**Background**

Laboratory staff measure and move small volumes of water-like liquids hundreds of times a day. They need a hand-held, thumb-worked adjustable pipette with throwaway tips, for 100 to 1000 µL. It is a mid-priced instrument: cost matters, but less than accuracy and a rested hand. We plan 50,000 a year, each with one tip.

**Goals**

- Deliver within 8 µL at 1000 µL and 3 µL at 100 µL.
- Set and read the volume on the instrument in steps of 10 µL or finer, with at most 12 turns over the range. The setting must not creep in use.
- Need at most 10 N of thumb force over the measured stroke, 35 N anywhere, and 22 mm of total thumb travel.
- Empty the tip fully, and drop it without touching it, with at most 35 N.
- Hang in a relaxed hand between strokes.
- Reach 120 mm down a tube of 14 mm bore.

**Constraints**

- Grip at most 30 mm from side to side; length without tip at most 260 mm at any setting; mass at most 120 g.
- Nose to the common 1000 µL tip fit: 6.8 mm diameter at the end, widening 0.07 mm per mm for 13 mm. Tips hang in racks and must be under 7.9 mm below their collar.
- Liquid stays in the tip. Whatever its vapour reaches must come off and stand 121 °C steam for 20 minutes. The rest is wiped with 70% ethanol. Cold rooms go down to 4 °C.
- Withstand 50 N on the button, on the tip release and lengthwise on the nose.
- We have our own moulding, toolroom, printing and assembly. Suppliers cover turning, grinding, sheet metal, die casting, springs, rubber, electronics and standard hardware.

# The design

**How much piston, how much thumb**

An open throwaway tip means that a piston moves air, and the air moves the liquid. The first choice is the piston's diameter. At 7 mm, 1000 µL takes 26 mm of stroke, which already breaks the 22 mm limit. At 14 mm the stroke is only 6.5 mm, but then the 3 µL allowed at the low end is 0.019 mm of travel, too fine for moulded stops. I take 9.26 mm. Its area is 67.3 mm², so the measured stroke is 15 mm at 1000 µL and 1.5 mm at 100 µL, and 3 µL is 0.045 mm.

The odd diameter comes from the air. A full tip holds a water column of about 55 mm, which pulls 0.54 kPa, or 0.53% of an atmosphere. Some 3,000 µL of trapped air then stretches by about 16 µL. At 100 µL the column is 19 mm and the stretch about 6 µL. The 10 µL between them, over a 900 µL range, is about 1%. So a 1.5 mm screw pitch sweeps 101 µL a turn to deliver 100. The constant part is left to a calibration adjustment.

**Which end of the stroke moves**

The dial can move either end of the stroke. If it moved the lower end, the piston would stop 13.5 mm higher at 100 µL and leave 910 µL more dead air, just where accuracy is hardest. So the lower stop stays put and the dial moves the rest position. The button turns a threaded shaft through a nut that slides on two ribs in the handle and cannot turn. The return spring lifts the nut against a shoulder. Nine turns cover the range, and the screw stops 20 µL beyond each end. The lead angle is about 4°, so thumb force doesn't unwind the thread.

The user must feel the end of the measured stroke and then push past it to blow out the last drop. The knob lands on a cup that a second spring holds up against the calibration nut. That spring's rate is 1.37 N/mm, and it is fitted 11 mm short of its free length, so the cup gives way only at 15 N more. Without preload, 1 mm of overshoot would cost the thumb 1.4 N and the sample 67 µL. The cup then travels 4 mm to the handle's shoulder. The calibration nut has a 1 mm pitch, so one turn shifts the volume by 67 µL while the reading stays. A squeezed O-ring brakes it.

The return spring has a rate of 0.154 N/mm. It is compressed 45.7 mm at the first stop, which gives 7.0 N. I allow 1 N for the greased seal.

**Reading 5 µL inside a 25 mm grip**

A scale along the shaft would show 10 µL as 0.15 mm, which nobody can read. I use three drums, 20.4 mm across, behind a window. The lowest shows thousands, the next hundreds, and the top one has a tick every 5 µL. The ticks are modelled; the printed digits aren't in the model yet. Two splines on the shaft turn the top drum while the plunger slides through it. Twenty notches and a two-armed steel spring make the clicks. Two noses at 1.8 N on 35° flanks, 8.3 mm out, hold 2 × 1.8 × 0.70 × 8.3 = 21 N mm before friction.

Two carry teeth move an eight-tooth pinion a quarter turn, and that moves the next drum's thirty teeth by two. This gives fifteen places, although digits need ten. Ten places would want twenty teeth of module 0.945 on the same drum, and the pinion would then reach 17.95 mm from the axis, into the tip pusher's wall at 17.5. With module 0.63 it reaches 15.1 mm. The hundreds drum never needs a full turn, so the spare places cost nothing.

The drums turn on a tube with the return spring inside it. Standing them above the spring instead would add about 21 mm, most of the length I have left.

**A seal that survives steam**

A seal ring on the piston would slide along a moulded cylinder. With 0.6° of draft, 19 mm of travel changes that bore by 0.40 mm, more than the ring's whole squeeze. So the O-ring stands still in a gland, and a ground and polished 316 steel piston slides through it. The 1.5 mm FKM cord sits in a 1.32 mm gap, about 11% squeeze once stretched. The return spring clamps it endwise through a small bush.

The nose carries gland and cylinder. It is PVDF, which stands the steam, and it unscrews by a 13 mm hexagon, bringing seal, bush, spring and piston with it. The piston only rests against the shaft, so nothing needs undoing there.

A polypropylene sleeve slides over the nose to push the tip off. It is driven by a pusher in a channel at the handle's back and returned by its own spring. The pusher travels 9.5 mm, and the first 2 mm are free. The tip's socket is only 0.03 mm under the nose's size when seated, so it lets go within half a millimetre. Below its shoulder the sleeve is at most about 12 mm across.

**Making 50,000 a year**

At this volume most of the pieces are moulded, so I shape for tools: draft in the bores, threads of 1 mm pitch or more, and the sealing faces and the drums' journal kept off parting lines. The handle is ABS between two side jaws, with long cores from both ends. Frame, drums, nuts, cup and knob are acetal. The pinions are nylon, so the gears don't run acetal on acetal; the drums do on their tube, but slowly and lightly loaded. The shaft is glass-filled PBT for stiffness in its thread. Cap, hook cover, pusher and sleeve are polypropylene because they snap or flex. The pane is polycarbonate.

Metal stays where it must be. The piston alone is about 2,850 mm³, or 23 g. The click spring is stamped 301 strip, the axle cut wire and the springs coiled. O-rings and tapping screws are bought.

The counter is built on its frame: drums, pinions from the side, axle, click spring. The pane is glued into the handle. Nut and greased shaft go up the handle from below; blow-out spring, cup, braked calibration nut, knob and screw go in from above. Counter and shaft are set to one reading, counted from the screw's end stop, and the frame is pressed in and held by one screw. The loaded nose screws in, the cap and hook cover snap on, and ejector spring, pusher and sleeve follow. Each pipette is then leak-tested and calibrated by weighing water.

**Check against the brief**

- **Accuracy:** to be tested by weighing.
- **Setting:** steps and turns met, at 5 µL (10 allowed) and 9 turns (12 allowed). Reading isn't shown until the digits are drawn. Creep is to be tested; thread and clicks both resist it.
- **Thumb travel:** met, 15 + 4 = 19 mm at 1000 µL, limit 22.
- **Thumb force:** about 8 N of 10 over the measured stroke and 29 N of 35 at the bottom (7.6 + 20.6 + 1). Met if the seal drags 1 N as I estimate; to be tested.
- **Emptying and tip release:** 4 mm of blow-out moves 270 µL of air, but only half that with the calibration nut two turns in. I estimate 25 N for release. Both to be tested.
- **Hanging in the hand:** the hook carries it on the index finger; comfort is to be tested.
- **Reach:** met, over 130 mm at about 12 mm diameter, against 120 mm in a 14 mm bore.
- **Size and mass:** met, 25 mm of 30 from side to side (the grip is 35 mm front to back), 232 mm of 260 long at the highest setting, 100 g of 120.
- **Tip and rack fit:** met as drawn: the nose is 6.8 mm, widening 0.07 mm per mm for 13 mm, and the tip 7.8 mm below the collar. Its mould must keep that under 7.9.
- **Liquid in the tip:** met. The tip holds about 1,380 µL below the nose, against 1,020 at the screw's stop.
- **Steam, ethanol and cold:** materials chosen for them; to be tested, with recalibration after steam.
- **50 N loads:** the handle's shoulder sees about 4 MPa under the button. The rest of that path, the nose and the release are to be tested.
- **Life:** not shown for hundreds of strokes a day; seal wear and spring fatigue must be tested by cycling.
- **Cost:** not costed; tools and pieces must be priced before release.

Some weak spots stay open. A carry takes 24° of the dial and a click is 18°, so at 495 and 500 the hundreds digit stands an eighth of a place, 0.5 mm, off centre, and more with play. At 1000 the thousands digit may be 1 mm off. With 4.3 mm places behind a 7.5 mm window, neighbours show too, so the pane needs a mask. At the highest setting the return spring has only 4.7 N left, while I estimate 3 to 4 N of drag from a dry seal, so the seal must be greased after every steam cycle. Left ungreased, it could bring thumb force to 11 N, over the limit of 10; a seal of lower drag would avoid that. Piston, spring and bush come out loose with the nose, and once the sleeve is off, the pusher and its spring can fall out too. Nose and pusher each need a catch that keeps these parts in.

design.py (build123d, millimetres) builds the pieces and their assembly, and ends with product, the parts list, where each made piece names the folder of its shop programs. Its other words: bodies: what moves as one, the first standing still; joins: how the copies of a body hold; joints: a tree, each at 0 in the pose drawn; after: joints that move first; holds_by: the pair that keeps a setting, or hand, or load; loose: taken away before the rest moves; stops: copies that meet at the end of a range; couples: gears, screws, belts and cables; followers: pushed along until they touch; springs: their two ends; order: each copy with the way it comes from, and how far; show: about six seconds of the product at work; stands: false if it is held, hung or bolted down; comes_out: pulls right out; pushed: stays until it is moved on; bends: pressed aside as the other moves; yearly: how many are made in a year; spec: the ratings, loads, sizes and flows of such a product. Part 1 of 2:

FILE: design.py
"""Adjustable single-channel air-displacement pipette, 100 to 1000 µL, set to 500 µL."""
from math import acos, cos, hypot, pi, radians, sin, sqrt, tan

from build123d import *


# Heights (_Z) are measured from the handle's lower rim, places (_X) from the piston's axis; the hook lies toward -x.
DRAFT = 0.6
SLOPE = tan(radians(DRAFT))
PLAY, FIT, CLOSE, PRESS = 0.15, 0.1, 0.05, 0.04  # a side

# Metering: a turn of the shaft gives 100 µL in 20 clicks; the piston sweeps 1% more, which the air cushion's stretch takes up
LEAST, SET, MOST, OVERRUN, PER_TURN, CLICKS = 100, 500, 1000, 20, 100, 20
PITCH, THREAD_D, THREAD_L, PISTON_D, BLOW_OUT = 1.5, 8, 20, 9.26, 4
# Travel to the first stop, and up and down to the screw's end stops, which lie four clicks beyond the range
STROKE, RISE, SINK = (ul / PER_TURN * PITCH for ul in (SET, MOST + OVERRUN - SET, SET - LEAST + OVERRUN))

# Handle
BODY_R, FLAT_Y, SEAM_X, BACK_X = 13.5, 12.5, 11.5, 21.2
FLAT_X = sqrt(BODY_R**2 - FLAT_Y**2)
FACETS = (FLAT_X, FLAT_Y), (SEAM_X, 9.4), (SEAM_X, 9), (19.4, 7.5), (21, 4.8), (BACK_X, 0)
TOP_SLANT, SHELF_Z, EDGE_R = 9, 95, 0.8
WINDOW_Z, WINDOW_W, WINDOW_H = 41.5, 7.5, 23
BEVEL_W, BEVEL_H = 0.6, 0.3
PANE_W, PANE_T, INDEX_L = WINDOW_W + 1.2, 1.2, 3
# Finger hook: the arch of its top, the finger under it, and its cover
CROWN_X, CROWN_Z, CROWN_R = -21.5, 98, 18
FINGER_X, FINGER_Z, HOOK_ANGLE = -25, 97, 161
HOOK_W, HOOK_TIP_W, HOOK_TIP_R, HOOK_WALL = 18, 14, 4, 2
COVER_X0, COVER_X1, COVER_W0, COVER_W1 = -34, -11.2, 11.5, 17
COVER_T, COVER_PROUD = 1.8, 1.1
PEG_X, PEG_W = -24, 3
PEG_Z, PRONG_T, CATCH, SNAP_ROOM = 110.4, 0.9, 0.35, 0.2
OVER_TOP = CROWN_Z + CROWN_R + 2
# Inside the handle
BORE_R, SHOULDER_Z, SHOULDER_T, NECK_D, WELL_R = 11.15, 85.5, 2, 10.4, 9.3
RIBS, RIB_Z, RIB_R, RIB_W = 2, 56, 7, 1.6
THROAT_W, MOUTH_X, MOUTH_CHAMFER, POCKET_Z = 11.2, 5, 0.4, 104
LEDGE_X, LEDGE_T, LEDGE_W = 17.25, 4, 4.4

# Upper, first and second stop
NUT_H, NUT_D, NUT_HUB_D, NUT_FLANGE = 8, 19.6, 12, 2.5
CUP_H, CUP_FLOOR, CUP_D, CUP_FLANGE_D = 11, 1.5, 14.4, 18.2
CUP_Z = SHOULDER_Z + SHOULDER_T + BLOW_OUT
CAL_D, CAL_PITCH, CAL_H, CAL_RANGE, CAL_GRIP = 20, 1, 8.5, 2, 4
CAL_Z = CUP_Z + CUP_H
# A dry O-ring on the calibration nut is squeezed 20% in the plain bore over the thread, and brakes the nut with 100 N mm or more
BRAKE_D, BRAKE_CORD, GROOVE_D, GROOVE_Z, GROOVE_W = 18.5, 1, 18.7, 6.3, 1.4

# Button
STEM_D, CAP_Z, CAP_AF, CAP_H, CAP_WALL = 12, 129, 19.4, 7, 1.1
# Knob, shaft and piston
CAP_DISH, DISH_R, BEAD = 0.6, 40, 0.3
HEAD_AF, HEAD_Z, HEAD_H = CAP_AF - 2 * CAP_WALL, CAP_Z + 2, 3
CORNER_ANGLE, GATE_FLAT_X = 180 / 8, 8.45  # the knob is drawn with a corner of its head toward +x
KNOB_Z = SHOULDER_Z + SINK
SPIGOT_D, SPIGOT_H = 9.4, CUP_Z + CUP_FLOOR + STROKE - KNOB_Z
KEY_D, KEY_AF, KEY_H, KNOB_FLOOR = 6, 5, 8, 2.5
SCREW_D, SCREW_L = 2.2, 9.5
SHAFT_Z, SHAFT_D, SPLINE_D, SPLINE_W, STOP_D, STOP_T = 40.5, 8.4, 10, 2.4, 11, 1.5
SPLINE_TOP = SHOULDER_Z - NUT_H - RISE
PISTON_L, FLANGE_D, FLANGE_T, STUB_D, STUB_H = 38.5, 11.8, 1.5, 5.6, 4
LEAD_IN, RELIEF_D, RELIEF_W, STUB_CHAMFER, PILOT_D, PILOT_H = 1.2, 8.8, 2, 1, 10.3, 1.5

# Counter: two carry teeth turn a pinion a quarter turn and the next ring by one place, three quarters of that between two clicks
MODULE, RING_TEETH, PINION_TEETH, SHIFT, BACKLASH = 0.63, 30, 8, 0.2, 0.05
PLACES, RING_TIP_R, LOCK_R, PINION_R = RING_TEETH // 2, 9.9, 9.7, MODULE * (PINION_TEETH / 2 + 1)
RING_R, UNITS_H, THOUSANDS_H, WEB_T, TICK_L = 10.2, 11.6, 7, 2.6, 1.5
LEVEL, STAGE, END_PLAY = 1.5, 7.5, 0.2  # a row of teeth, ring to ring
PINION_PLAY = 0.3  # end play of both pinions together, with room for their nylon to swell
AXLE_X, AXLE_D, AXLE_L = MODULE * (RING_TEETH + PINION_TEETH) / 2, 1.6, 23.5
AXLE_Z = RIB_Z - AXLE_L - FIT
# Click spring: two steel arms that press with 1.8 N each in a notch and 3 N on a crest
CLICK_T, CLICK_PRELOAD, NOTCH, NOTCH_ANGLE = 0.4, 0.8, 1, 35
NOSE_R, NOSE_W, NOSE_ANGLE, NOSE_ROOT, NOSE_TAIL, NOSE_BEND_R = 8.3, 2.6, 7 * 360 / CLICKS, 3.5, 1.7, 4 * CLICK_T
# Core frame: its tube carries the rings outside and guides the return spring inside
FRAME_Z, FRAME_TOP, FLOOR_Z, FLOOR_T, WAIST_R = 11, RIB_Z - CLICK_T, 29, 2, 9.6
JOURNAL_R, GUIDE_R, SPINE_X, FRAME_SCREW_D, FRAME_SCREW_L = 7.45, 6.2, 10.45, 1.8, 9
HUNDREDS_Z = FLOOR_Z + THOUSANDS_H
UNITS_Z = HUNDREDS_Z + STAGE
TUBE_TOP = UNITS_Z + UNITS_H - WEB_T
PINION_Z, PINION_H = HUNDREDS_Z - LEVEL + END_PLAY, STAGE - CLOSE
BRIDGE_Z, SLOT_W = PINION_Z + 2 * PINION_H + PINION_PLAY, 2 * PINION_R + 0.6
NOSE_DROP = FRAME_TOP - UNITS_Z - UNITS_H + NOTCH + CLICK_PRELOAD + 0.3  # to the corner of the nose's middle line

# Cone: its end is the standard tip cone 1000
CONE_END, CONE_D, CONE_TAPER, CONE_SEAT = -88.5, 6.8, 0.07, 13
# Cylinder and seal
CONE_THREAD, CONE_PITCH, CONE_TOP, SOCKET_TOP = 16, 1, 19, 20
SHANK_D, CYLINDER_D, CONE_FLANGE_D, CONE_AF, CONE_HEX_Z = 8.8, 12.4, 18.4, 13, -4.5
# The O-ring, of 60 Shore A, is squeezed 11% and runs in silicone grease; the return spring clamps it endwise through the bush
GLAND_Z, GLAND_D, GLAND_H, CHAMBER_Z = 10.2, 11.9, 3, -11.5
BUSH_D, BUSH_H, BUSH_FLAT_X, ORING_D, ORING_CORD = 12.2, 3, 5.7, 9, 1.5
BUSH_Z = GLAND_Z + ORING_CORD
TIP_L, TIP_BORE, TIP_SEAT, TIP_GAP = 76, 7.4, 9, 2
COLLAR_D, COLLAR_H, LIP_H, TIP_WALL, TIP_HOLE = 8.8, 10, 1, 0.6, 0.8
TIP_BODY = (7.8, COLLAR_H), (7.4, 28), (6.8, 43), (5.2, 57), (1.6, TIP_L)  # diameter, depth
TIP_Z, DROP = CONE_END + TIP_SEAT, 15

# Ejector
EJECT, PAD_X, PAD_W, PAD_H = 9.5, 29, 15, 6
PUSHER_X0, PUSHER_X1, PUSHER_W0, PUSHER_W1, PUSHER_WALL = 12.4, 18.8, 13, 9.8, 1.3
SLEEVE_END, SLEEVE_END_D, SLEEVE_NECK, SLEEVE_NECK_D = TIP_Z + TIP_GAP, 10.2, -17.5, 11.7
HUB_X, HUB_A, HUB_B, HUB_H = 1.8, 11.2, 9.4, 11
SLEEVE_WALL, SLEEVE_FLOOR = 1.1, 2
# A stiff hook on the sleeve catches in a long tongue of the pusher, which can be lifted off it only at full travel
LATCH_X, LATCH_Z, LATCH_W, LATCH_T, BARB = PUSHER_X1 - PUSHER_WALL - CLOSE, 6, 3, 2, 0.8
TONGUE_Z, TONGUE_TOP, TONGUE_W = SLEEVE_FLOOR + 1, 17, 6.4
HEEL_X, KERB_GAP = LATCH_X - 2 * FIT, TONGUE_W + 0.5

# Springs: their seats; then wire, outside diameter, active coils, free and fitted length
RETURN_Z, BLOW_Z = BUSH_Z + BUSH_H, SHOULDER_Z + SHOULDER_T
EJECTOR_X, EJECTOR_Z, SEAT_Z = 14.8, RIB_Z + LEDGE_T, 93
RETURN_SPRING = 0.7, 11.8, 10, 62.5, SHAFT_Z - FLANGE_T - RETURN_Z
BLOW_SPRING = 1.2, 17.6, 3, 24.5, CAL_Z - CUP_FLOOR - BLOW_Z
EJECTOR_SPRING = 0.5, 4.6, 24, 47, SEAT_Z - EJECTOR_Z

UP = (Align.CENTER, Align.CENTER, Align.MIN)


def section(*points):
    """A closed outline in the XZ plane, to revolve or extrude."""
    with BuildSketch(Plane.XZ) as sketch:
        Polygon(*points, align=None)
    return sketch.sketch


def mirrored(*points):
    """An outline's points on the +y side, followed by their mirror images."""
    return [*points, *((x, -y) for x, y in reversed(points) if y)]


def teeth(count, shift, tip_r, angles):
    """Root circle of an involute gear with a tooth at each of the angles."""
    pitch_r, pressure = MODULE * count / 2, radians(20)
    base_r, root_r = pitch_r * cos(pressure), pitch_r + (shift - 1.3) * MODULE

    def flank(r):
        roll = acos(min(base_r / r, 1))
        half = (pi / 2 + 2 * shift * tan(pressure) - BACKLASH / MODULE) / count + tan(pressure) - pressure - tan(roll) + roll
        return r * cos(half), r * sin(half)

    foot, base, middle, tip = (flank(r) for r in (root_r - 0.3, base_r, (base_r + tip_r) / 2, tip_r))
    with BuildSketch() as tooth:
        with BuildLine():
            Polyline((foot[0], 0), foot, base)
            ThreePointArc(base, middle, tip)
            RadiusArc(tip, (tip_r, 0), tip_r)
            mirror(about=Plane.XZ)
        make_face()
    with BuildSketch() as gear:
        Circle(root_r)
        with Locations(*(Rot(Z=angle) for angle in angles)):
            add(tooth.sketch)
    return gear.sketch


def skyline(lift=0.0):
    """All that lies under the handle's top, seen from the side: hook arch, slanted top and ejector shelf."""
    r, lean = CROWN_R + lift, radians(TOP_SLANT)
    x, z = CROWN_X + r * sin(lean), CROWN_Z + r * cos(lean)
    wall = PUSHER_X0 - 0.7 + lift
    with BuildPart() as part:
        with BuildSketch(Plane.XZ):
            with BuildLine():
                RadiusArc((CROWN_X - r, CROWN_Z), (x, z), r)
                Polyline((x, z), (wall, z - (wall - x) * tan(lean)), (wall + 0.2, SHELF_Z + lift), (PAD_X, SHELF_Z + lift),
                         (PAD_X, 0), (CROWN_X - r, 0), (CROWN_X - r, CROWN_Z))
            make_face()
        extrude(amount=40, both=True)
    return part.part


def top_rim(part):
    """The edges round the faces that the skyline leaves on a part."""
    edges = [edge for face in part.faces() if face.center().Z > CAL_Z and face.normal_at().Z > 0.3 for edge in face.edges()]
    return [edge for edge in edges if edges.count(edge) == 1]


def finger_saddle(r):
    """The handle's round front, swept about the index finger."""
    with BuildPart() as part:
        with BuildSketch(Plane.XY.offset(FINGER_Z)):
            Circle(r)
        revolve(axis=Axis((FINGER_X, 0, FINGER_Z), (0, -1, 0)), revolution_arc=HOOK_ANGLE)
    return part.part


def cover_plan(grow, z):
    with BuildSketch(Plane.XY.offset(z)) as plan:
        Polygon(*mirrored((COVER_X1 + grow, COVER_W1 / 2 + grow), (COVER_X0 - grow, COVER_W0 / 2 + grow)), align=None)
        fillet(plan.vertices(), 2 + grow)
    return plan.sketch


def pusher_plan(grow, z, front=PUSHER_X0):
    """Outline of the pusher's stem, or of the channel round it."""
    flare = (PUSHER_W0 - PUSHER_W1) / 2 / (PUSHER_X1 - PUSHER_X0)
    with BuildSketch(Plane.XY.offset(z)) as plan:
        Polygon(*mirrored((PUSHER_X1 + grow, PUSHER_W1 / 2 + 0.8 * grow), (front, PUSHER_W0 / 2 + grow + flare * (PUSHER_X0 - front))), align=None)
        fillet(plan.vertices().group_by(Axis.X)[-1], 1.8 + grow)
    return plan.sketch


def bore_r(z):
    return BORE_R - z * SLOPE


def journal_r(z):
    return JOURNAL_R - (z - FLOOR_Z) * SLOPE


def spine_plan(front, z):
    """Outline of the frame's spine, which keys in the handle's throat, and of the click spring's tab on it."""
    side = THROAT_W / 2 - PLAY
    with BuildSketch(Plane.XY.offset(z)) as plan:
        Polygon(*mirrored((LEDGE_X, FRAME_SCREW_D), (AXLE_X + 2.2, FRAME_SCREW_D), (AXLE_X + 1, side - 0.9), (AXLE_X - 0.3, side), (front + 0.1, side), (front, 0)), align=None)
    return plan.sketch


def collar_plan(grow, z):
    """Outline of the sleeve's collar, which fills the handle's mouth."""
    with BuildSketch(Plane.XY.offset(z)) as plan:
        Circle(BORE_R - PLAY + grow)
        add(pusher_plan(RIB_Z * SLOPE + grow, 0, MOUTH_X))
    return plan.sketch


def lower_room():  # the handle's hollow that opens downward
    flare = RIB_Z * SLOPE
    with BuildPart() as room:
        Cone(BORE_R, bore_r(SHOULDER_Z), SHOULDER_Z, align=UP)
        with BuildSketch(Plane.XY.offset(RIB_Z)):  # ribs: they guide the nut
            with PolarLocations(BORE_R, RIBS):
                Rectangle(2 * (BORE_R - RIB_R), RIB_W)
        extrude(amount=SHOULDER_Z - RIB_Z, taper=-DRAFT, mode=Mode.SUBTRACT)
        extrude(pusher_plan(PLAY + flare, 0, PUSHER_X0 - 2 * PLAY - flare), RIB_Z, taper=DRAFT)  # ejector channel
        with BuildSketch():  # throat for the frame's spine
            with Locations((BORE_R, 0)):
                Rectangle(8, THROAT_W + 2 * flare)
        extrude(amount=RIB_Z, taper=DRAFT)
        extrude(pusher_plan(PLAY + flare, 0, MOUTH_X), FRAME_Z + 1, taper=DRAFT)  # mouth
        loft([collar_plan(PLAY + MOUTH_CHAMFER, 0), collar_plan(0, MOUTH_CHAMFER + PLAY)])  # lead-in for the sleeve
        with BuildSketch(Plane.XY.offset(PEG_Z)), Locations((PEG_X, 0)):  # recess under the hook for the cover's barbs
            Rectangle(PEG_W + 4 * CATCH, PEG_W + 4 * PLAY)
        extrude(amount=-PEG_Z, taper=-DRAFT)
    return room.part


def upper_room():  # the handle's hollows that open upward
    thread_z, thread_top, top, r = CAL_Z - CAL_RANGE, CAL_Z + CAL_GRIP, CAL_Z + CAL_H, CAL_D / 2
    with BuildPart() as room:
        extrude(cover_plan(-0.8, OVER_TOP), POCKET_Z - OVER_TOP, taper=DRAFT)  # pocket in the hook
        add(finger_saddle(BODY_R - HOOK_WALL), mode=Mode.INTERSECT)
        with Locations((PEG_X, 0, FINGER_Z)):  # boss for the cover's peg; it ends short of the cover, which seats on its rim
            Cone(PEG_W + 1, PEG_W + 0.5, PEG_Z + 3 - FINGER_Z, align=UP, mode=Mode.SUBTRACT)
        with BuildPart():  # rebate for the cover
            extrude(cover_plan(0.1, OVER_TOP), FINGER_Z - OVER_TOP)
            add(skyline(COVER_PROUD - COVER_T), mode=Mode.SUBTRACT)
        with BuildSketch(Plane.XY.offset(PEG_Z)), Locations((PEG_X, 0)):
            Rectangle(PEG_W + 0.1, PEG_W + 2 * PLAY)
        extrude(amount=OVER_TOP - PEG_Z, taper=-DRAFT)
        revolve(section((0, SHOULDER_Z), (NECK_D / 2, SHOULDER_Z), (NECK_D / 2, BLOW_Z), (WELL_R, BLOW_Z), (WELL_R + (thread_z - BLOW_Z) * SLOPE, thread_z),
                        (r, thread_z), (r, thread_top), (r + 0.1, thread_top), (r + 0.15, top - 0.2), (r + 0.35, top + 0.8), (r + 0.4, OVER_TOP), (0, OVER_TOP)),
                Axis.Z)  # well of the blow-out spring, calibration thread, and the brake ring's bore with its lead-in
        with BuildPart():  # ejector channel, with the ledge for its spring and the frame's screw
            extrude(pusher_plan(PLAY + (SHELF_Z - RIB_Z) * SLOPE, SHELF_Z, PUSHER_X0 - 0.5), RIB_Z - SHELF_Z, taper=0.52)
            with Locations((PUSHER_X0, 0, RIB_Z)):
                Box(2 * (LEDGE_X - PUSHER_X0), LEDGE_W, LEDGE_T, align=UP, mode=Mode.SUBTRACT)
            with Locations((EJECTOR_X, 0, RIB_Z)):
                Cone(FRAME_SCREW_D / 2 + FIT, FRAME_SCREW_D / 2 + PLAY, LEDGE_T, align=UP)
    return room.part


def make_handle():
    root, tip = (-FLAT_X, FLAT_Y - 0.4), (CROWN_X - CROWN_R, HOOK_TIP_W / 2)
    with BuildPart() as handle:
        with BuildSketch():  # round front, flats, facets, seam and ejector housing
            with BuildLine():
                Polyline(*mirrored((-FLAT_X, FLAT_Y), *FACETS))
                ThreePointArc((-FLAT_X, -FLAT_Y), (-BODY_R, 0), (-FLAT_X, FLAT_Y))
            make_face()
        extrude(amount=OVER_TOP)
        with BuildPart():  # finger hook
            with BuildSketch(Plane.XY.offset(FINGER_Z)):
                with BuildLine():
                    ThreePointArc(root, (CROWN_X, HOOK_W / 2), tip)
                    Line(root, (root[0], 0))
                    Line(tip, (tip[0], 0))
                    mirror(about=Plane.XZ)
                make_face()
            extrude(amount=OVER_TOP - FINGER_Z)
            add(finger_saddle(BODY_R), mode=Mode.INTERSECT)
        add(skyline(), mode=Mode.INTERSECT)
        fillet([edge for edge in handle.edges() if edge.center().X < COVER_X0 and edge.length < HOOK_TIP_R], HOOK_TIP_R)
        fillet([edge for edge in top_rim(handle) if edge.center().X < SEAM_X - 0.2], EDGE_R)
        fillet(handle.edges().group_by(Axis.Z)[0], EDGE_R / 2)
        add([lower_room(), upper_room()], mode=Mode.SUBTRACT)
        with Locations(Pos(0, -FLAT_Y, WINDOW_Z) * Rot(X=-90)):  # opening, and the pane's seat
            Box(WINDOW_W, WINDOW_H, FLAT_Y - RING_R + 0.7, align=UP, mode=Mode.SUBTRACT)
            Box(PANE_W, WINDOW_H, BEVEL_H + PANE_T, align=UP, mode=Mode.SUBTRACT)
        for depth, bevel in ((0, BEVEL_W), (BEVEL_H, 0)):  # bevelled surround
            with BuildSketch(Plane.XZ.offset(FLAT_Y - depth)), Locations((0, WINDOW_Z)):
                Rectangle(PANE_W + 2 * bevel, WINDOW_H + 2 * bevel)
        loft(mode=Mode.SUBTRACT)
    return handle.part


def make_hook_cover():
    with BuildPart() as cover:
        extrude(cover_plan(0, FINGER_Z), 2 * CROWN_R)
        add(skyline(COVER_PROUD), mode=Mode.INTERSECT)
        fillet(top_rim(cover), EDGE_R)
        add(skyline(COVER_PROUD - COVER_T), mode=Mode.SUBTRACT)
        with BuildPart() as prong:  # the peg is split into two prongs, whose barbs pass their ledge before the cover seats
            side, top, barb, tip = PEG_X + PEG_W / 2, CROWN_Z + CROWN_R, PEG_Z - SNAP_ROOM, PEG_Z - 1.5
            extrude(section((side - PRONG_T, top), (side - PRONG_T, tip), (side - 0.2, tip), (side + CATCH + 0.1, barb - 0.3), (side + CATCH + 0.1, barb),
                            (side, barb), (side, top)), PEG_W / 2, both=True)
        mirror(prong.part, about=Plane.YZ.offset(PEG_X))
    return cover.part


def make_window():
    with BuildPart() as window:
        Box(PANE_W - 2 * CLOSE, WINDOW_H - 2 * CLOSE, PANE_T, align=UP)
        with Locations((0, (WINDOW_H - INDEX_L) / 2 - 0.5)):  # index line on the inner face, over the units ring's ticks
            Box(0.3, INDEX_L, 0.2, align=UP, mode=Mode.SUBTRACT)
    return window.part


def frame_rooms():  # axle seat and screw hole from above, the cone's socket and the spring's guide from below
    deck_z, axle_r, pilot_r = FLOOR_Z - FLOOR_T, AXLE_D / 2 + 0.02, 0.4 * FRAME_SCREW_D
    with BuildPart() as pins:
        with Locations((AXLE_X, 0, AXLE_Z)):
            Cylinder(axle_r, AXLE_L, align=UP)
        with Locations((AXLE_X, 0, BRIDGE_Z + 2)):
            Cone(axle_r + 0.2, axle_r + 0.25, RIB_Z - BRIDGE_Z - 2, align=UP)
        with Locations((EJECTOR_X, 0, BRIDGE_Z)):
            Cone(pilot_r - 0.03, pilot_r + 0.03, RIB_Z - BRIDGE_Z, align=UP)
    with BuildPart() as socket:
        revolve(section((0, FRAME_Z), (CONE_THREAD / 2, FRAME_Z), (CONE_THREAD / 2, SOCKET_TOP), (7.3, SOCKET_TOP), (7.25, deck_z - 2),
                        (GUIDE_R + (TUBE_TOP - deck_z) * SLOPE, deck_z), (GUIDE_R, TUBE_TOP), (0, TUBE_TOP)), Axis.Z)
    return pins.part, socket.part


def make_core_frame():
    deck_z = FLOOR_Z - FLOOR_T
    grip = [(bore_r(z) + PRESS, z) for z in (FRAME_Z, CONE_TOP, deck_z, FLOOR_Z)]
    with BuildPart() as frame:
        revolve(section((0, FRAME_Z), *grip[:2], (WAIST_R, CONE_TOP + 1.5), (WAIST_R, deck_z - 1.5), *grip[2:],
                        (JOURNAL_R, FLOOR_Z), (journal_r(TUBE_TOP), TUBE_TOP), (0, TUBE_TOP)), Axis.Z)
        extrude(spine_plan(WAIST_R - 2, FLOOR_Z), -FLOOR_T - 1)
        with BuildPart():  # spine: holds the axle, guides the pusher's foot, and is screwed up against the handle's ledge
            extrude(spine_plan(SPINE_X, FLOOR_Z), FRAME_TOP - FLOOR_Z)
            with Locations((AXLE_X, 0, PINION_Z)):  # slot for the pinions
                Box(BACK_X, SLOT_W, BRIDGE_Z - PINION_Z, align=UP, mode=Mode.SUBTRACT)
        add(frame_rooms(), mode=Mode.SUBTRACT)
    return frame.part


def digit_ring(z, height, places, carries, driven):
    """A drum with a tick for each place; under it two carry teeth and a gap in the locking rim, on it the driven gear."""
    half_pitch, foot, top = 180 // RING_TEETH, 2 * LEVEL * carries, height - LEVEL * driven
    tick_z = min(top, WINDOW_Z + WINDOW_H / 2 - z - 0.5) - TICK_L
    with BuildPart() as ring:
        revolve(section((0, foot), (RING_R, foot), (RING_R - 0.1, top), (0, top)), Axis.Z)
        if carries:
            with BuildSketch(Plane.XY.offset(LEVEL)):
                Circle(LOCK_R)
                Polygon((0, 0), *((RING_R, side * RING_R * tan(radians(half_pitch))) for side in (-1, 1)), align=None, mode=Mode.SUBTRACT)
            extrude(amount=LEVEL)
            # The carry teeth end flush with the rim, and so pass under the long tooth that rides on it
            extrude(Pos(Z=END_PLAY) * teeth(RING_TEETH, -SHIFT, LOCK_R, (-half_pitch, half_pitch)), foot - END_PLAY)
        if driven:
            extrude(Pos(Z=top) * teeth(RING_TEETH, -SHIFT, RING_TIP_R, range(half_pitch, 360, 2 * half_pitch)), LEVEL - END_PLAY)
            Cylinder(JOURNAL_R + 0.9, height, align=UP)  # thrust faces
        with Locations((0, 0, tick_z)), PolarLocations(RING_R, places, 180 / places - 90):  # ticks
            Box(0.55, 0.5, top - tick_z, align=UP, mode=Mode.SUBTRACT)
        bore_h = min(height, TUBE_TOP - z)
        Cone(journal_r(z) + FIT, journal_r(z + bore_h) + FIT, bore_h, align=UP, mode=Mode.SUBTRACT)
    return ring.part


def make_units_ring():
    with BuildPart(mode=Mode.PRIVATE) as notch:  # each meets the next in a sharp crest
        with BuildSketch(Plane.YZ):
            Polygon((0, 0), *((side * NOTCH / tan(radians(NOTCH_ANGLE)), NOTCH) for side in (1, -1)), align=None)
        extrude(amount=RING_R - NOSE_R, both=True)
    with BuildPart() as ring:
        add(digit_ring(UNITS_Z, UNITS_H, CLICKS, carries=True, driven=False))
        with BuildSketch():  # the shaft slides through on two splines
            Circle(SHAFT_D / 2 + PLAY)
            Rectangle(SPLINE_D + 2 * PLAY, SPLINE_W + 2 * CLOSE, rotation=-180 / CLICKS)
        extrude(amount=UNITS_H, mode=Mode.SUBTRACT)
        with Locations((0, 0, UNITS_H - NOTCH)), PolarLocations(NOSE_R, CLICKS, 180 / CLICKS):
            add(notch.part, mode=Mode.SUBTRACT)
    return ring.part


def make_hundreds_ring():
    return digit_ring(HUNDREDS_Z, STAGE, PLACES, carries=True, driven=True)


def make_thousands_ring():
    return digit_ring(FLOOR_Z, THOUSANDS_H, PLACES, carries=False, driven=True)


def make_pinion():
    step = 360 // PINION_TEETH
    with BuildPart() as pinion:
        for first, levels in ((0, 2), (step, 3)):  # short teeth pass under the locking rim, long ones ride on it
            extrude(teeth(PINION_TEETH, SHIFT, PINION_R, range(first, 360, 2 * step)), levels * LEVEL - END_PLAY - PINION_PLAY - PLAY)
        Cone(1.6, 1.5, PINION_H, align=UP)
        Cylinder(AXLE_D / 2 + CLOSE, PINION_H, align=UP, mode=Mode.SUBTRACT)
    return pinion.part


def make_axle():
    with BuildPart() as axle:
        Cylinder(AXLE_D / 2, AXLE_L, align=UP)
    return axle.part


def click_plan():
    """The click spring's flat part: its tab, and two arms that end short of their noses."""
    with BuildSketch() as plan:
        Circle(hypot(NOSE_R + NOSE_W / 2, NOSE_ROOT))
        Circle(hypot(NOSE_R - NOSE_W / 2, NOSE_ROOT), mode=Mode.SUBTRACT)
        with Locations(*(Rot(Z=side * NOSE_ANGLE) * Pos(NOSE_R, side * (RING_R - NOSE_ROOT)) for side in (1, -1))):
            Rectangle(2 * NOSE_R, 2 * RING_R, mode=Mode.SUBTRACT)
        add(spine_plan(NOSE_R - 0.2, 0))
        fillet([vertex for vertex in plan.vertices() if vertex.X > NOSE_R - 1 and abs(vertex.Y) > 1], CLICK_T)
        for x, d in ((AXLE_X, AXLE_D), (EJECTOR_X, FRAME_SCREW_D)):
            with Locations((x, 0)):
                Circle(d / 2 + CLOSE, mode=Mode.SUBTRACT)
    return plan.sketch


def make_click_spring():  # drawn free, its noses reaching into the units ring by their preload
    middle = CLICK_T / 2
    with BuildPart(mode=Mode.PRIVATE) as nose:
        with BuildSketch(Plane.YZ.offset(NOSE_R)):
            with BuildLine():
                FilletPolyline((-NOSE_ROOT, middle), (-NOSE_DROP, middle), (0, middle - NOSE_DROP), (NOSE_TAIL, middle - NOSE_DROP + NOSE_TAIL), radius=NOSE_BEND_R + middle)
            trace(line_width=CLICK_T)
        extrude(amount=NOSE_W / 2, both=True)
    with BuildPart() as spring:
        add(nose.part, rotation=(0, 0, NOSE_ANGLE))
        mirror(about=Plane.XZ)
        extrude(click_plan(), CLICK_T)
    return spring.part


def make_shaft():
    spline_h, thread_top, side = SPLINE_TOP - SHAFT_Z, KNOB_Z - SHAFT_Z, SPLINE_W / 2
    with BuildPart() as shaft:
        Cylinder(SHAFT_D / 2, spline_h, align=UP)
        chamfer(shaft.edges().sort_by(Axis.Z)[0], 0.7)
        with BuildSketch(Plane.YZ):  # two splines, pointed to find the units ring
            Polygon((0.3, 1), (side, 3), (side, spline_h), (-side, spline_h), (-side, 3), (-0.3, 1), align=None)
        extrude(amount=SPLINE_D / 2, both=True)
        with Locations((0, 0, spline_h - STOP_T)):  # collar: meets the nut at the top of the screw's travel
            Cylinder(STOP_D / 2, STOP_T, align=UP)
        Cylinder(THREAD_D / 2 - 0.65 * PITCH, thread_top, align=UP)  # the thread runs out over the collar
        with Locations((0, 0, thread_top - THREAD_L)):
            Cylinder(THREAD_D / 2, THREAD_L, align=UP)
        extrude(key_plan(0, thread_top), KEY_H, taper=DRAFT)
        add(shaft_rooms(), mode=Mode.SUBTRACT)
    return shaft.part


def shaft_rooms():  # screw hole from above, piston socket and coring from below
    step, top = SPLINE_TOP - SHAFT_Z - 2, KNOB_Z + KEY_H - SHAFT_Z
    r, web = STUB_D / 2 + 0.1, top - KEY_H - 2
    with BuildPart() as pilot:
        with Locations((0, 0, top - KEY_H)):
            Cone(0.4 * SCREW_D - KEY_H * SLOPE / 2, 0.4 * SCREW_D + KEY_H * SLOPE / 2, KEY_H, align=UP)
    with BuildPart() as hollow:
        revolve(section((0, 0), (r + STUB_H * SLOPE, 0), (r - (step - STUB_H) * SLOPE, step), (1.9, step + 1), (1.6, web), (0, web)), Axis.Z)
    return pilot.part, hollow.part


def key_plan(grow, z):
    with BuildSketch(Plane.XY.offset(z)) as plan:
        Circle(KEY_D / 2 + grow)
        Rectangle(2 * KEY_D, KEY_AF + 2 * grow, mode=Mode.INTERSECT)
    return plan.sketch


def make_adjusting_nut():
    room = (SHOULDER_Z - RIB_Z) * SLOPE + 0.1
    with BuildPart() as nut:
        with BuildSketch(Plane.XY.offset(NUT_H - NUT_FLANGE)):
            Circle(NUT_D / 2)
            with PolarLocations(BORE_R, RIBS, 90):  # slots for the handle's ribs
                Rectangle(2 * (BORE_R - RIB_R + room), RIB_W + 2 * room, mode=Mode.SUBTRACT)
        extrude(amount=NUT_FLANGE)
        chamfer([edge for edge in nut.edges().group_by(Axis.Z)[-1] if edge.geom_type == GeomType.LINE], 0.5)  # lead-ins
        Cone(NUT_HUB_D / 2 - 0.1, NUT_HUB_D / 2, NUT_H, align=UP)
        Cylinder(THREAD_D / 2, NUT_H, align=UP, mode=Mode.SUBTRACT)
    return nut.part


def knob_rooms():  # screw well from above, key socket from below
    floor, top = KEY_H + KNOB_FLOOR, HEAD_Z + HEAD_H - KNOB_Z
    with BuildPart() as well:
        revolve(section((0, floor), (4.1, floor), (4.4, top - 4), (6.2, top - 2), (6.3, top), (0, top)), Axis.Z)
    with BuildPart() as socket:
        extrude(Rot(Z=CORNER_ANGLE) * key_plan(0.05, 0), KEY_H, taper=DRAFT)
        Cone(SCREW_D / 2 + 2 * PLAY, SCREW_D / 2 + PLAY, floor, align=UP)
    return well.part, socket.part


def octagon(across, z):
    with BuildSketch(Plane.XY.offset(z)) as plan:
        RegularPolygon(across / 2, 8, major_radius=False, rotation=CORNER_ANGLE)
        fillet(plan.vertices(), across / 2 - 6.5)
    return plan.sketch


def make_knob():
    head = HEAD_Z - KNOB_Z
    with BuildPart() as knob:
        revolve(section((0, 0), (SPIGOT_D / 2, 0), (SPIGOT_D / 2, SPIGOT_H), (STEM_D / 2, SPIGOT_H), (STEM_D / 2, head - 1.8), (HEAD_AF / 2 - 0.2, head), (0, head)), Axis.Z)
        extrude(Rot(Z=CORNER_ANGLE) * octagon(HEAD_AF, head), HEAD_H)
        split(bisect_by=Plane.YZ.offset(GATE_FLAT_X), keep=Keep.BOTTOM)  # one corner is flat, so that the gate's vestige clears the cap
        add(knob_rooms(), mode=Mode.SUBTRACT)
    return knob.part


def make_button_cap():
    r, skirt = HEAD_AF / 2, HEAD_Z - CAP_Z
    with BuildPart() as cap:
        loft([octagon(CAP_AF, 0), octagon(CAP_AF - 0.3, CAP_H)])
        fillet(cap.edges().group_by(Axis.Z)[-1], 1.5)
        fillet(cap.edges().group_by(Axis.Z)[0], 0.4)
        with Locations((0, 0, CAP_H - CAP_DISH + DISH_R)):  # thumb dish
            Sphere(DISH_R, rotation=(90, 0, 0), mode=Mode.SUBTRACT)
        loft([octagon(HEAD_AF + 0.3, 0), octagon(HEAD_AF, skirt)], mode=Mode.SUBTRACT)
        extrude(octagon(HEAD_AF, skirt), HEAD_H, mode=Mode.SUBTRACT)
        with BuildPart(mode=Mode.PRIVATE) as bead:  # snaps under the knob's head; its ramp lets the cap be pulled off
            extrude(section((r + 0.3, 0.1), (r + 0.3, skirt), (r, skirt), (r - BEAD, skirt - 0.8), (r - BEAD, skirt - 1)), 1.5, both=True)
        with PolarLocations(0, 2):
            add(bead.part)
    return cap.part


def make_stop_cup():
    r, inner, hole, flange = CUP_D / 2, STEM_D / 2 + 0.2, NECK_D / 2, CUP_H - CUP_FLOOR
    with BuildPart() as cup:
        revolve(section((hole, 0), (r, 0), (r + flange * SLOPE, flange), (CUP_FLANGE_D / 2, flange), (CUP_FLANGE_D / 2, CUP_H),
                        (inner + 0.7, CUP_H), (inner + flange * SLOPE, CUP_H - 1), (inner, CUP_FLOOR), (hole, CUP_FLOOR)), Axis.Z)
    return cup.part


def make_calibration_nut():
    r = CAL_D / 2
    with BuildPart() as nut:
        revolve(section((0, 0), (r, 0), (r, GROOVE_Z), (GROOVE_D / 2, GROOVE_Z), (GROOVE_D / 2, GROOVE_Z + GROOVE_W), (r, GROOVE_Z + GROOVE_W), (r, CAL_H), (0, CAL_H)), Axis.Z)
        Cone(STEM_D / 2 + 0.1, STEM_D / 2 + 0.1 + CAL_H * SLOPE, CAL_H, align=UP, mode=Mode.SUBTRACT)
        with Locations((0, 0, 4)), PolarLocations((GROOVE_D + STEM_D) / 4 + 0.1, 12):  # holes for the service spanner
            Cone(0.7, 0.8, CAL_H - 4, align=UP, mode=Mode.SUBTRACT)
    return nut.part


def make_piston():  # the pilot under its flange keeps the return spring off the sealing face
    r, pilot, shoulder = PISTON_D / 2, PISTON_L - PILOT_H, PISTON_L + FLANGE_T
    with BuildPart() as piston:
        revolve(section((0, 0), (r - LEAD_IN / 3, 0), (r, LEAD_IN), (r, pilot - RELIEF_W), (RELIEF_D / 2, pilot - RELIEF_W), (RELIEF_D / 2, pilot),
                        (PILOT_D / 2, pilot), (PILOT_D / 2, PISTON_L), (FLANGE_D / 2, PISTON_L),
                        (FLANGE_D / 2, shoulder), (STUB_D / 2, shoulder), (STUB_D / 2, shoulder + STUB_H), (0, shoulder + STUB_H)), Axis.Z)
        chamfer(piston.edges().sort_by(Axis.Z)[-1], STUB_CHAMFER)
    return piston.part


def make_seal_bush():  # its nose rides on the O-ring and centres it in the gland; its funnel finds the piston
    bore, nose, head = PISTON_D / 2 + CLOSE, GLAND_D / 2 - CLOSE, BUSH_H - 1
    with BuildPart() as bush:
        revolve(section((bore, 0.3), (bore + 0.3, 0), (nose - 0.3, 0), (nose, 0.3), (nose, head), (BUSH_D / 2, head), (BUSH_D / 2, BUSH_H),
                        (bore + 0.6, BUSH_H), (bore, head)), Axis.Z)
        split(bisect_by=Plane.YZ.offset(BUSH_FLAT_X), keep=Keep.BOTTOM)  # a flat, so that the gate's vestige clears the cone
    return bush.part


def cone_rooms():  # spring guide, gland, cylinder and air passage from above, the passage's end from below
    seat, r, meet = GLAND_Z + GLAND_H, PISTON_D / 2 + 0.2, CONE_END + 30
    with BuildPart() as upper:
        revolve(section((0, CONE_TOP), (GUIDE_R + 0.3, CONE_TOP), (GUIDE_R + 0.05, CONE_TOP - 0.6), (GUIDE_R, seat + 0.4), (GLAND_D / 2, seat),
                        (GLAND_D / 2, GLAND_Z), (r + 0.2, GLAND_Z), (r, CHAMBER_Z), (2.6, CHAMBER_Z - 3), (2, meet), (0, meet)), Axis.Z)
    with BuildPart() as lower:
        revolve(section((0, meet), (1.8, meet), (2.1, CONE_END), (0, CONE_END)), Axis.Z)
    return upper.part, lower.part


def make_tip_cone():
    flange = FRAME_Z - 1.5
    steps = [(CONE_D, CONE_END), (CONE_D + CONE_TAPER * CONE_SEAT, CONE_END + CONE_SEAT), (SHANK_D, CHAMBER_Z - 4), (CYLINDER_D, CHAMBER_Z - 0.5),
             (CYLINDER_D + 0.4, flange), (CONE_FLANGE_D, flange), (CONE_FLANGE_D, FRAME_Z), (CONE_THREAD, FRAME_Z), (CONE_THREAD, CONE_TOP)]
    with BuildPart() as cone:
        revolve(section((0, CONE_END), *((d / 2, z) for d, z in steps), (0, CONE_TOP)), Axis.Z)
        fillet(cone.edges().sort_by(Axis.Z)[0], 0.3)
        with BuildSketch(Plane.XY.offset(CONE_HEX_Z)):  # stands out of the handle for a spanner
            RegularPolygon(CONE_AF / 2, 6, major_radius=False)
        extrude(amount=flange - CONE_HEX_Z)
        add(cone_rooms(), mode=Mode.SUBTRACT)
    return cone.part


def thumb_pad(wall):
    """The pusher's head, or the hollow in it."""
    rows = [(PUSHER_X0 - wall, PAD_W, PAD_H), (20, PAD_W - 0.8, PAD_H - 0.9), (25, PAD_W - 2.5, PAD_H - 1.6)]
    rows += [(PAD_X - 2.5, PAD_W - 3.5, PAD_H - 1.8)] if wall else [(PAD_X - 1.3, PAD_W - 5.5, PAD_H - 2.3), (PAD_X, PAD_W - 9, PAD_H - 3.4)]
    with BuildPart() as pad:
        for x, width, height in rows:
            with BuildSketch(Plane.YZ.offset(x)):
                with Locations((0, SHELF_Z + EJECT + height / 2 + (x - PUSHER_X0) * 0.02)):
                    RectangleRounded(width - 2 * wall, height - 2 * wall, 0.4 if wall else 1.1)
        loft()
    return pad.part


def make_ejector_pusher():
    head_z, rib_y, rib_z = SHELF_Z + EJECT, EJECTOR_SPRING[1] / 2 + 0.2, RIB_Z + EJECT + 1
    with BuildPart() as pusher:
        extrude(pusher_plan(0, SLEEVE_FLOOR), head_z + 0.5 - SLEEVE_FLOOR)
        with BuildPart(mode=Mode.SUBTRACT):  # channel over the pinions and round the spring
            extrude(pusher_plan(-PUSHER_WALL, SLEEVE_FLOOR, PUSHER_X0 - 1), head_z - SLEEVE_FLOOR)
            with BuildSketch(Plane.YZ.offset(PUSHER_X1)):
                with Locations((0, SEAT_Z + 1)):
                    Rectangle(PUSHER_W0, 2.2)
                for side in (1, -1):  # ribs, flared to find the spring
                    Polygon(*((side * (rib_y + y), z) for y, z in ((0.6, rib_z), (1.1, rib_z), (1.1, SEAT_Z), (0, SEAT_Z), (0, rib_z + 2))[::side]), align=None)
            extrude(amount=PUSHER_X0 - PUSHER_X1, taper=DRAFT, mode=Mode.SUBTRACT)
        add(thumb_pad(0))
        add(thumb_pad(PUSHER_WALL), mode=Mode.SUBTRACT)
        with BuildSketch(Plane.YZ.offset(HEEL_X)):  # leave the tongue with its eye, and two heels that stand against the sleeve's kerbs
            Rectangle(PUSHER_W0, 2 * TONGUE_TOP)
            with Locations((0, TONGUE_TOP)):
                RectangleRounded(TONGUE_W, 2 * (TONGUE_TOP - TONGUE_Z), 1.5, mode=Mode.SUBTRACT)
            with Locations((0, LATCH_Z - END_PLAY + 1.5)):
                RectangleRounded(LATCH_W + 0.8, 3, 0.3)
        extrude(amount=2 * PUSHER_WALL, mode=Mode.SUBTRACT)
        extrude(section((LATCH_X, TONGUE_Z), (LATCH_X + 0.65, TONGUE_Z), (LATCH_X, TONGUE_Z + 1.2)), TONGUE_W / 2, both=True, mode=Mode.SUBTRACT)  # lead-in
    return pusher.part


def sleeve_body(wall):
    """Oval hub, shoulder and tube of the sleeve, or the hollow in them."""
    rows = [(SLEEVE_FLOOR if wall else 0, HUB_X, HUB_A, HUB_B), (wall / 3 - HUB_H, HUB_X, HUB_A - 0.4, HUB_B - 0.4),
            (SLEEVE_NECK + wall / 3, 0, SLEEVE_NECK_D / 2, SLEEVE_NECK_D / 2), (SLEEVE_END, 0, SLEEVE_END_D / 2, SLEEVE_END_D / 2)]
    with BuildPart() as body:
        for z, x, a, b in rows:
            with BuildSketch(Plane.XY.offset(z)), Locations((x, 0)):
                Ellipse(a - wall, b - wall)
        loft(ruled=True)
        fillet([edge for edge in body.edges() if edge.is_closed and SLEEVE_END + 1 < edge.center().Z < -1], 5)
    return body.part


def make_ejector_sleeve():
    kerb_x = HEEL_X + FIT
    with BuildPart() as sleeve:
        extrude(collar_plan(0, 0), FRAME_Z, taper=1)  # collar: guides it in the handle, and is the upper stop
        chamfer(sleeve.edges().group_by(Axis.Z)[-1], MOUTH_CHAMFER)
        with BuildPart(mode=Mode.SUBTRACT):  # its hollow leaves two kerbs, which keep the pusher's foot on the hook and never leave the handle
            extrude(collar_plan(-SLEEVE_WALL, FRAME_Z), SLEEVE_FLOOR - FRAME_Z, taper=DRAFT)
            extrude(section((HEEL_X - 1, 0), (BACK_X, 0), (BACK_X, FRAME_Z), (HEEL_X - 1, FRAME_Z)), BORE_R, both=True, mode=Mode.SUBTRACT)
            extrude(section((PUSHER_X0 - 1, SLEEVE_FLOOR), (kerb_x, SLEEVE_FLOOR), (kerb_x + 0.1, FRAME_Z - 1.5), (kerb_x + BARB, FRAME_Z), (PUSHER_X0 - 1.2, FRAME_Z)), BORE_R, both=True)
            with BuildSketch(Plane.XY.offset(SLEEVE_FLOOR)), Locations((LATCH_X, 0)):
                Rectangle(2 * (BACK_X - LATCH_X), KERB_GAP)
            extrude(amount=FRAME_Z - SLEEVE_FLOOR, taper=-DRAFT)
        # Its back is flush with the pusher's, so that the gate's vestige clears the handle
        split(bisect_by=Plane.YZ.offset(PUSHER_X1).rotated((0, -DRAFT, 0)), keep=Keep.BOTTOM)
        add(sleeve_body(0))
        add(sleeve_body(SLEEVE_WALL), mode=Mode.SUBTRACT)
        with BuildPart():  # hook
            extrude(section((LATCH_X - LATCH_T - 0.2, SLEEVE_FLOOR), (LATCH_X, SLEEVE_FLOOR), (LATCH_X, LATCH_Z), (LATCH_X + BARB, LATCH_Z), (LATCH_X + BARB, LATCH_Z + 0.4),
                            (LATCH_X - LATCH_T + 0.8, LATCH_Z + 4), (LATCH_X - LATCH_T, LATCH_Z + 4)), LATCH_W, both=True)
            with BuildSketch(Plane.XY.offset(SLEEVE_FLOOR)):
                Rectangle(2 * BACK_X, LATCH_W)
            extrude(amount=FRAME_Z, taper=DRAFT, mode=Mode.INTERSECT)
    return sleeve.part


def tip_room():
    """Tapered socket and liquid space of the tip."""
    with BuildPart() as room:
        revolve(section((0, 0), (TIP_BORE / 2, 0), ((TIP_BORE - CONE_TAPER * CONE_SEAT) / 2, -CONE_SEAT),
                        *((d / 2 - TIP_WALL, -depth) for d, depth in TIP_BODY[1:-1]), (TIP_HOLE / 2, -TIP_L), (0, -TIP_L)), Axis.Z)
    return room.part


def make_tip():
    r = COLLAR_D / 2
    with BuildPart() as tip:
        revolve(section((0, 0), (r, 0), (r, -LIP_H), (r - 0.1, -LIP_H), (r - 0.19, -COLLAR_H), *((d / 2, -depth) for d, depth in TIP_BODY), (0, -TIP_L)), Axis.Z)
        add(tip_room(), mode=Mode.SUBTRACT)
    return tip.part


def make_spring(wire, outer, coils, free, fitted):
    with BuildPart() as spring:
        Cylinder(outer / 2, fitted, align=UP)
        Cylinder(outer / 2 - wire, fitted, align=UP, mode=Mode.SUBTRACT)
    return spring.part


def make_o_ring(bore, cord):
    with BuildPart() as ring:
        Torus((bore + cord) / 2, cord / 2)
    return ring.part


def make_screw(d, length):
    with BuildPart() as screw:
        revolve(section((0, -length), (0.2, -length), (d / 2, 0.8 * d - length), (d / 2, 0), (0.95 * d, 0), (0.95 * d, 0.5 * d), (0.65 * d, 0.83 * d), (0, 0.83 * d)), Axis.Z)
    return screw.part


def point(z, x=0, y=0):
    return [x, y, z - TIP_Z + TIP_L]


def at(z, x=0, y=0):
    return Pos(*point(z, x, y))

if __name__ == "__main__":
    pinion, place = make_pinion(), 360 / PLACES
    lag = 45 - 180 / CLICKS * RING_TEETH / PINION_TEETH  # what the first pinion still lacks of its quarter turn at a full hundred
    assembly = Compound(children=[
        at(0) * make_handle(),  # Handle-1
        at(0) * make_hook_cover(),  # Hook cover-1
        at(WINDOW_Z, 0, BEVEL_H + PANE_T - FLAT_Y) * Rot(X=90) * make_window(),  # Window-1
        at(0) * make_core_frame(),  # Core frame-1
        at(FLOOR_Z) * Rot(Z=place / 2) * make_thousands_ring(),  # Thousands ring-1
        at(HUNDREDS_Z) * Rot(Z=place * ((SET - MOST) / PER_TURN + 0.5 - lag / 90)) * make_hundreds_ring(),  # Hundreds ring-1
        at(UNITS_Z) * Rot(Z=180 / CLICKS) * make_units_ring(),  # Units ring-1
        at(PINION_Z + STAGE, AXLE_X) * Rot(Z=lag) * pinion,  # Pinion-1
        at(PINION_Z, AXLE_X) * pinion,  # Pinion-2
        at(AXLE_Z, AXLE_X) * make_axle(),  # Axle-1
        at(FRAME_TOP) * make_click_spring(),  # Click spring-1
        at(EJECTOR_Z, EJECTOR_X) * make_screw(FRAME_SCREW_D, FRAME_SCREW_L),  # Frame screw-1
        at(SHAFT_Z) * make_shaft(),  # Shaft-1
        at(SHOULDER_Z - NUT_H) * Rot(Z=90) * make_adjusting_nut(),  # Adjusting nut-1
        at(BLOW_Z) * make_spring(*BLOW_SPRING),  # Blow-out spring-1
        at(CUP_Z) * make_stop_cup(),  # Stop cup-1
        at(CAL_Z) * make_calibration_nut(),  # Calibration nut-1
        at(CAL_Z + GROOVE_Z + GROOVE_W / 2) * make_o_ring(BRAKE_D, BRAKE_CORD),  # Brake ring-1
        at(KNOB_Z) * Rot(Z=-CORNER_ANGLE) * make_knob(),  # Knob-1
        at(KNOB_Z + KEY_H + KNOB_FLOOR) * make_screw(SCREW_D, SCREW_L),  # Screw-1
        at(CAP_Z) * make_button_cap(),  # Button cap-1
        at(SHAFT_Z - FLANGE_T - PISTON_L) * make_piston(),  # Piston-1
        at(RETURN_Z) * make_spring(*RETURN_SPRING),  # Return spring-1
        at(BUSH_Z) * make_seal_bush(),  # Seal bush-1
        at(GLAND_Z + ORING_CORD / 2) * make_o_ring(ORING_D, ORING_CORD),  # O-ring-1
        at(0) * make_tip_cone(),  # Tip cone-1
        at(EJECTOR_Z, EJECTOR_X) * make_spring(*EJECTOR_SPRING),  # Ejector spring-1
        at(0) * make_ejector_pusher(),  # Ejector pusher-1
        at(0) * make_ejector_sleeve(),  # Ejector sleeve-1
        at(TIP_Z) * make_tip(),  # Tip-1
    ])

Z, DOWN = [0, 0, 1], [0, 0, -1]
WHITE, BLUE, BLACK, STEEL = "#f1f1ee plastic", "#5f93bd plastic", "black plastic", "stainless steel"
POM, WIRE = "acetal (POM)", "stainless steel 304"
FULL_TURN, FULL_STROKE = 360 * RISE / PITCH, STROKE + RISE
CAL_HOME, CAL_OUT = -360 * CAL_RANGE / CAL_PITCH, 360 * (CAL_H + CAL_GRIP) / CAL_PITCH
BUTTON, SEAL = point(CAP_Z + CAP_H - CAP_DISH), ["O-ring-1", "Piston-1"]


def made(name, material, finish, **more):
    return {name: {"folder": name.lower().replace(" ", "_").replace("-", "_"), "material": material, "finish": finish, **more}}


def thread(male, d, pitch, start, end):
    return [{"male": male, "d": d, "pitch": pitch, "from": [0, 0, start], "to": [0, 0, end]}]


def put(copy, way, travel):
    return {"put": [copy], "from": way, "travel": travel}


def act(name, joint, grip, place, by, curve):
    return {"act": name, "joint": joint, "from": curve[0][0], "to": curve[-1][0], "grip": grip, "at": place, "hold": "Handle-1", "by": by, "curve": curve, "source": "worked"}


product = {
    "name": "Adjustable single-channel pipette, 100-1000 µL",
    "yearly": 50000,
    "stands": False,
    "pieces": {
        **made("Handle", "ABS", WHITE, threads=thread(False, CAL_D, CAL_PITCH, CAL_Z + CAL_GRIP, CAL_Z - CAL_RANGE)),
        **made("Hook cover", "PP", BLUE),
        **made("Window", "PC", "clear"),
        **made("Core frame", POM, BLACK, threads=thread(False, CONE_THREAD, CONE_PITCH, FRAME_Z, SOCKET_TOP)),
        **made("Thousands ring", POM, BLACK),
        **made("Hundreds ring", POM, BLACK),
        **made("Units ring", POM, BLACK),
        **made("Pinion", "PA6", BLACK),
        **made("Axle", WIRE, STEEL),
        **made("Click spring", "stainless spring steel 301", STEEL, flexible=True),
        "Frame screw": {"bought": f"TAPPING {FRAME_SCREW_D}x{FRAME_SCREW_L}", "finish": STEEL},  # its head pilots the ejector spring
        **made("Shaft", "PBT-GF30", BLACK, threads=thread(True, THREAD_D, PITCH, KNOB_Z - SHAFT_Z, KNOB_Z - SHAFT_Z - THREAD_L)),
        **made("Adjusting nut", POM, WHITE, threads=thread(False, THREAD_D, PITCH, 0, NUT_H)),
        **made("Blow-out spring", WIRE, STEEL),
        **made("Stop cup", POM, WHITE),
        **made("Calibration nut", POM, WHITE, threads=thread(True, CAL_D, CAL_PITCH, 0, GROOVE_Z)),
        "Brake ring": {"bought": f"ORING {BRAKE_D}x{BRAKE_CORD}", "material": "rubber EPDM"},
        **made("Knob", POM, "#e6e6e3 plastic"),
        "Screw": {"bought": f"TAPPING {SCREW_D}x{SCREW_L}", "finish": STEEL},
        **made("Button cap", "PP", BLUE),
        **made("Piston", "stainless steel 316", STEEL),
        **made("Return spring", WIRE, STEEL),
        **made("Seal bush", "PVDF", WHITE),
        "O-ring": {"bought": f"ORING {ORING_D}x{ORING_CORD}", "material": "rubber FKM"},
        **made("Tip cone", "PVDF", BLACK, threads=thread(True, CONE_THREAD, CONE_PITCH, CONE_TOP, FRAME_Z)),
        **made("Ejector spring", WIRE, STEEL),
        **made("Ejector pusher", "PP", BLUE),
        **made("Ejector sleeve", "PP", BLUE),
        **made("Tip", "PP medical", "clear turquoise plastic"),
    },
    "bodies": {
        "handle": ["Handle-1"],
        "nut": ["Adjusting nut-1"],
        "plunger": ["Shaft-1", "Knob-1", "Screw-1", "Button cap-1"],
        "piston": ["Piston-1"],
        "cup": ["Stop cup-1"],
        "calibration": ["Calibration nut-1", "Brake ring-1"],
        "units": ["Units ring-1"],
        "first pinion": ["Pinion-1"],
        "hundreds": ["Hundreds ring-1"],
        "second pinion": ["Pinion-2"],
        "thousands": ["Thousands ring-1"],
        "ejector": ["Ejector pusher-1", "Ejector sleeve-1"],
        "tip": ["Tip-1"],
    },
    "joins": [
        ["Hook cover-1", "Handle-1", "snap"],
        ["Window-1", "Handle-1", "glue"],
        ["Core frame-1", "Handle-1", "press"],  # the taper centres it, and the frame screw holds it
        ["Button cap-1", "Knob-1", "snap"],
        ["Ejector sleeve-1", "Ejector pusher-1", "snap"],
    ],
    "joints": [
        {"name": "plunger", "type": "slide", "on": "handle", "moves": "nut", "at": point(SHOULDER_Z), "axis": DOWN, "range": [0, FULL_STROKE + BLOW_OUT], "after": {"volume": FULL_TURN},
         "holds_by": ["Piston-1", "Shaft-1"]},  # through these two the return spring holds it up against its stop
        {"name": "volume", "type": "screw", "on": "nut", "moves": "plunger", "at": point(SHOULDER_Z), "axis": Z, "pitch": PITCH, "range": [-360 * SINK / PITCH, FULL_TURN], "holds_by": ["Click spring-1", "Units ring-1"]},
        {"name": "piston", "type": "slide", "on": "handle", "moves": "piston", "at": point(GLAND_Z), "axis": Z, "range": [-STROKE - BLOW_OUT, RISE]},
        {"name": "cup", "type": "slide", "on": "handle", "moves": "cup", "at": point(CUP_Z), "axis": Z, "range": [-BLOW_OUT, STROKE], "after": {"calibration": CAL_OUT}},
        # Set with a pin spanner
        {"name": "calibration", "type": "screw", "on": "handle", "moves": "calibration", "at": point(CAL_Z), "axis": Z, "pitch": CAL_PITCH, "range": [CAL_HOME, CAL_OUT],
         "comes_out": True, "holds_by": ["Brake ring-1", "Handle-1"]},
        {"name": "units", "type": "hinge", "on": "handle", "moves": "units", "at": point(UNITS_Z), "axis": Z},
        {"name": "first pinion", "type": "hinge", "on": "handle", "moves": "first pinion", "at": point(PINION_Z + STAGE, AXLE_X), "axis": Z},
        {"name": "hundreds", "type": "hinge", "on": "handle", "moves": "hundreds", "at": point(HUNDREDS_Z), "axis": Z},
        {"name": "second pinion", "type": "hinge", "on": "handle", "moves": "second pinion", "at": point(PINION_Z, AXLE_X), "axis": Z},
        {"name": "thousands", "type": "hinge", "on": "handle", "moves": "thousands", "at": point(FLOOR_Z), "axis": Z},
        {"name": "ejector", "type": "slide", "on": "handle", "moves": "ejector", "at": point(SHELF_Z, EJECTOR_X), "axis": DOWN, "range": [0, EJECT]},
        {"name": "tip", "type": "slide", "on": "handle", "moves": "tip", "at": point(TIP_Z), "axis": DOWN, "range": [0, DROP], "loose": True, "holds_by": ["Tip-1", "Tip cone-1"]},
    ],
    "stops": [
        {"joint": "plunger", "at": 0, "between": ["Adjusting nut-1", "Handle-1"]},
        {"joint": "plunger", "at": FULL_STROKE + BLOW_OUT, "between": ["Knob-1", "Stop cup-1"]},
        {"joint": "cup", "at": STROKE, "between": ["Stop cup-1", "Knob-1"]},
        {"joint": "cup", "at": -BLOW_OUT, "between": ["Stop cup-1", "Handle-1"]},
        {"joint": "calibration", "at": CAL_HOME, "between": ["Calibration nut-1", "Handle-1"]},
        {"joint": "volume", "at": FULL_TURN, "between": ["Shaft-1", "Adjusting nut-1"]},
        {"joint": "volume", "at": -360 * SINK / PITCH, "between": ["Knob-1", "Adjusting nut-1"]},
        {"joint": "ejector", "at": 0, "between": ["Ejector sleeve-1", "Core frame-1"]},
        {"joint": "ejector", "at": EJECT, "between": ["Ejector pusher-1", "Handle-1"]},
    ],
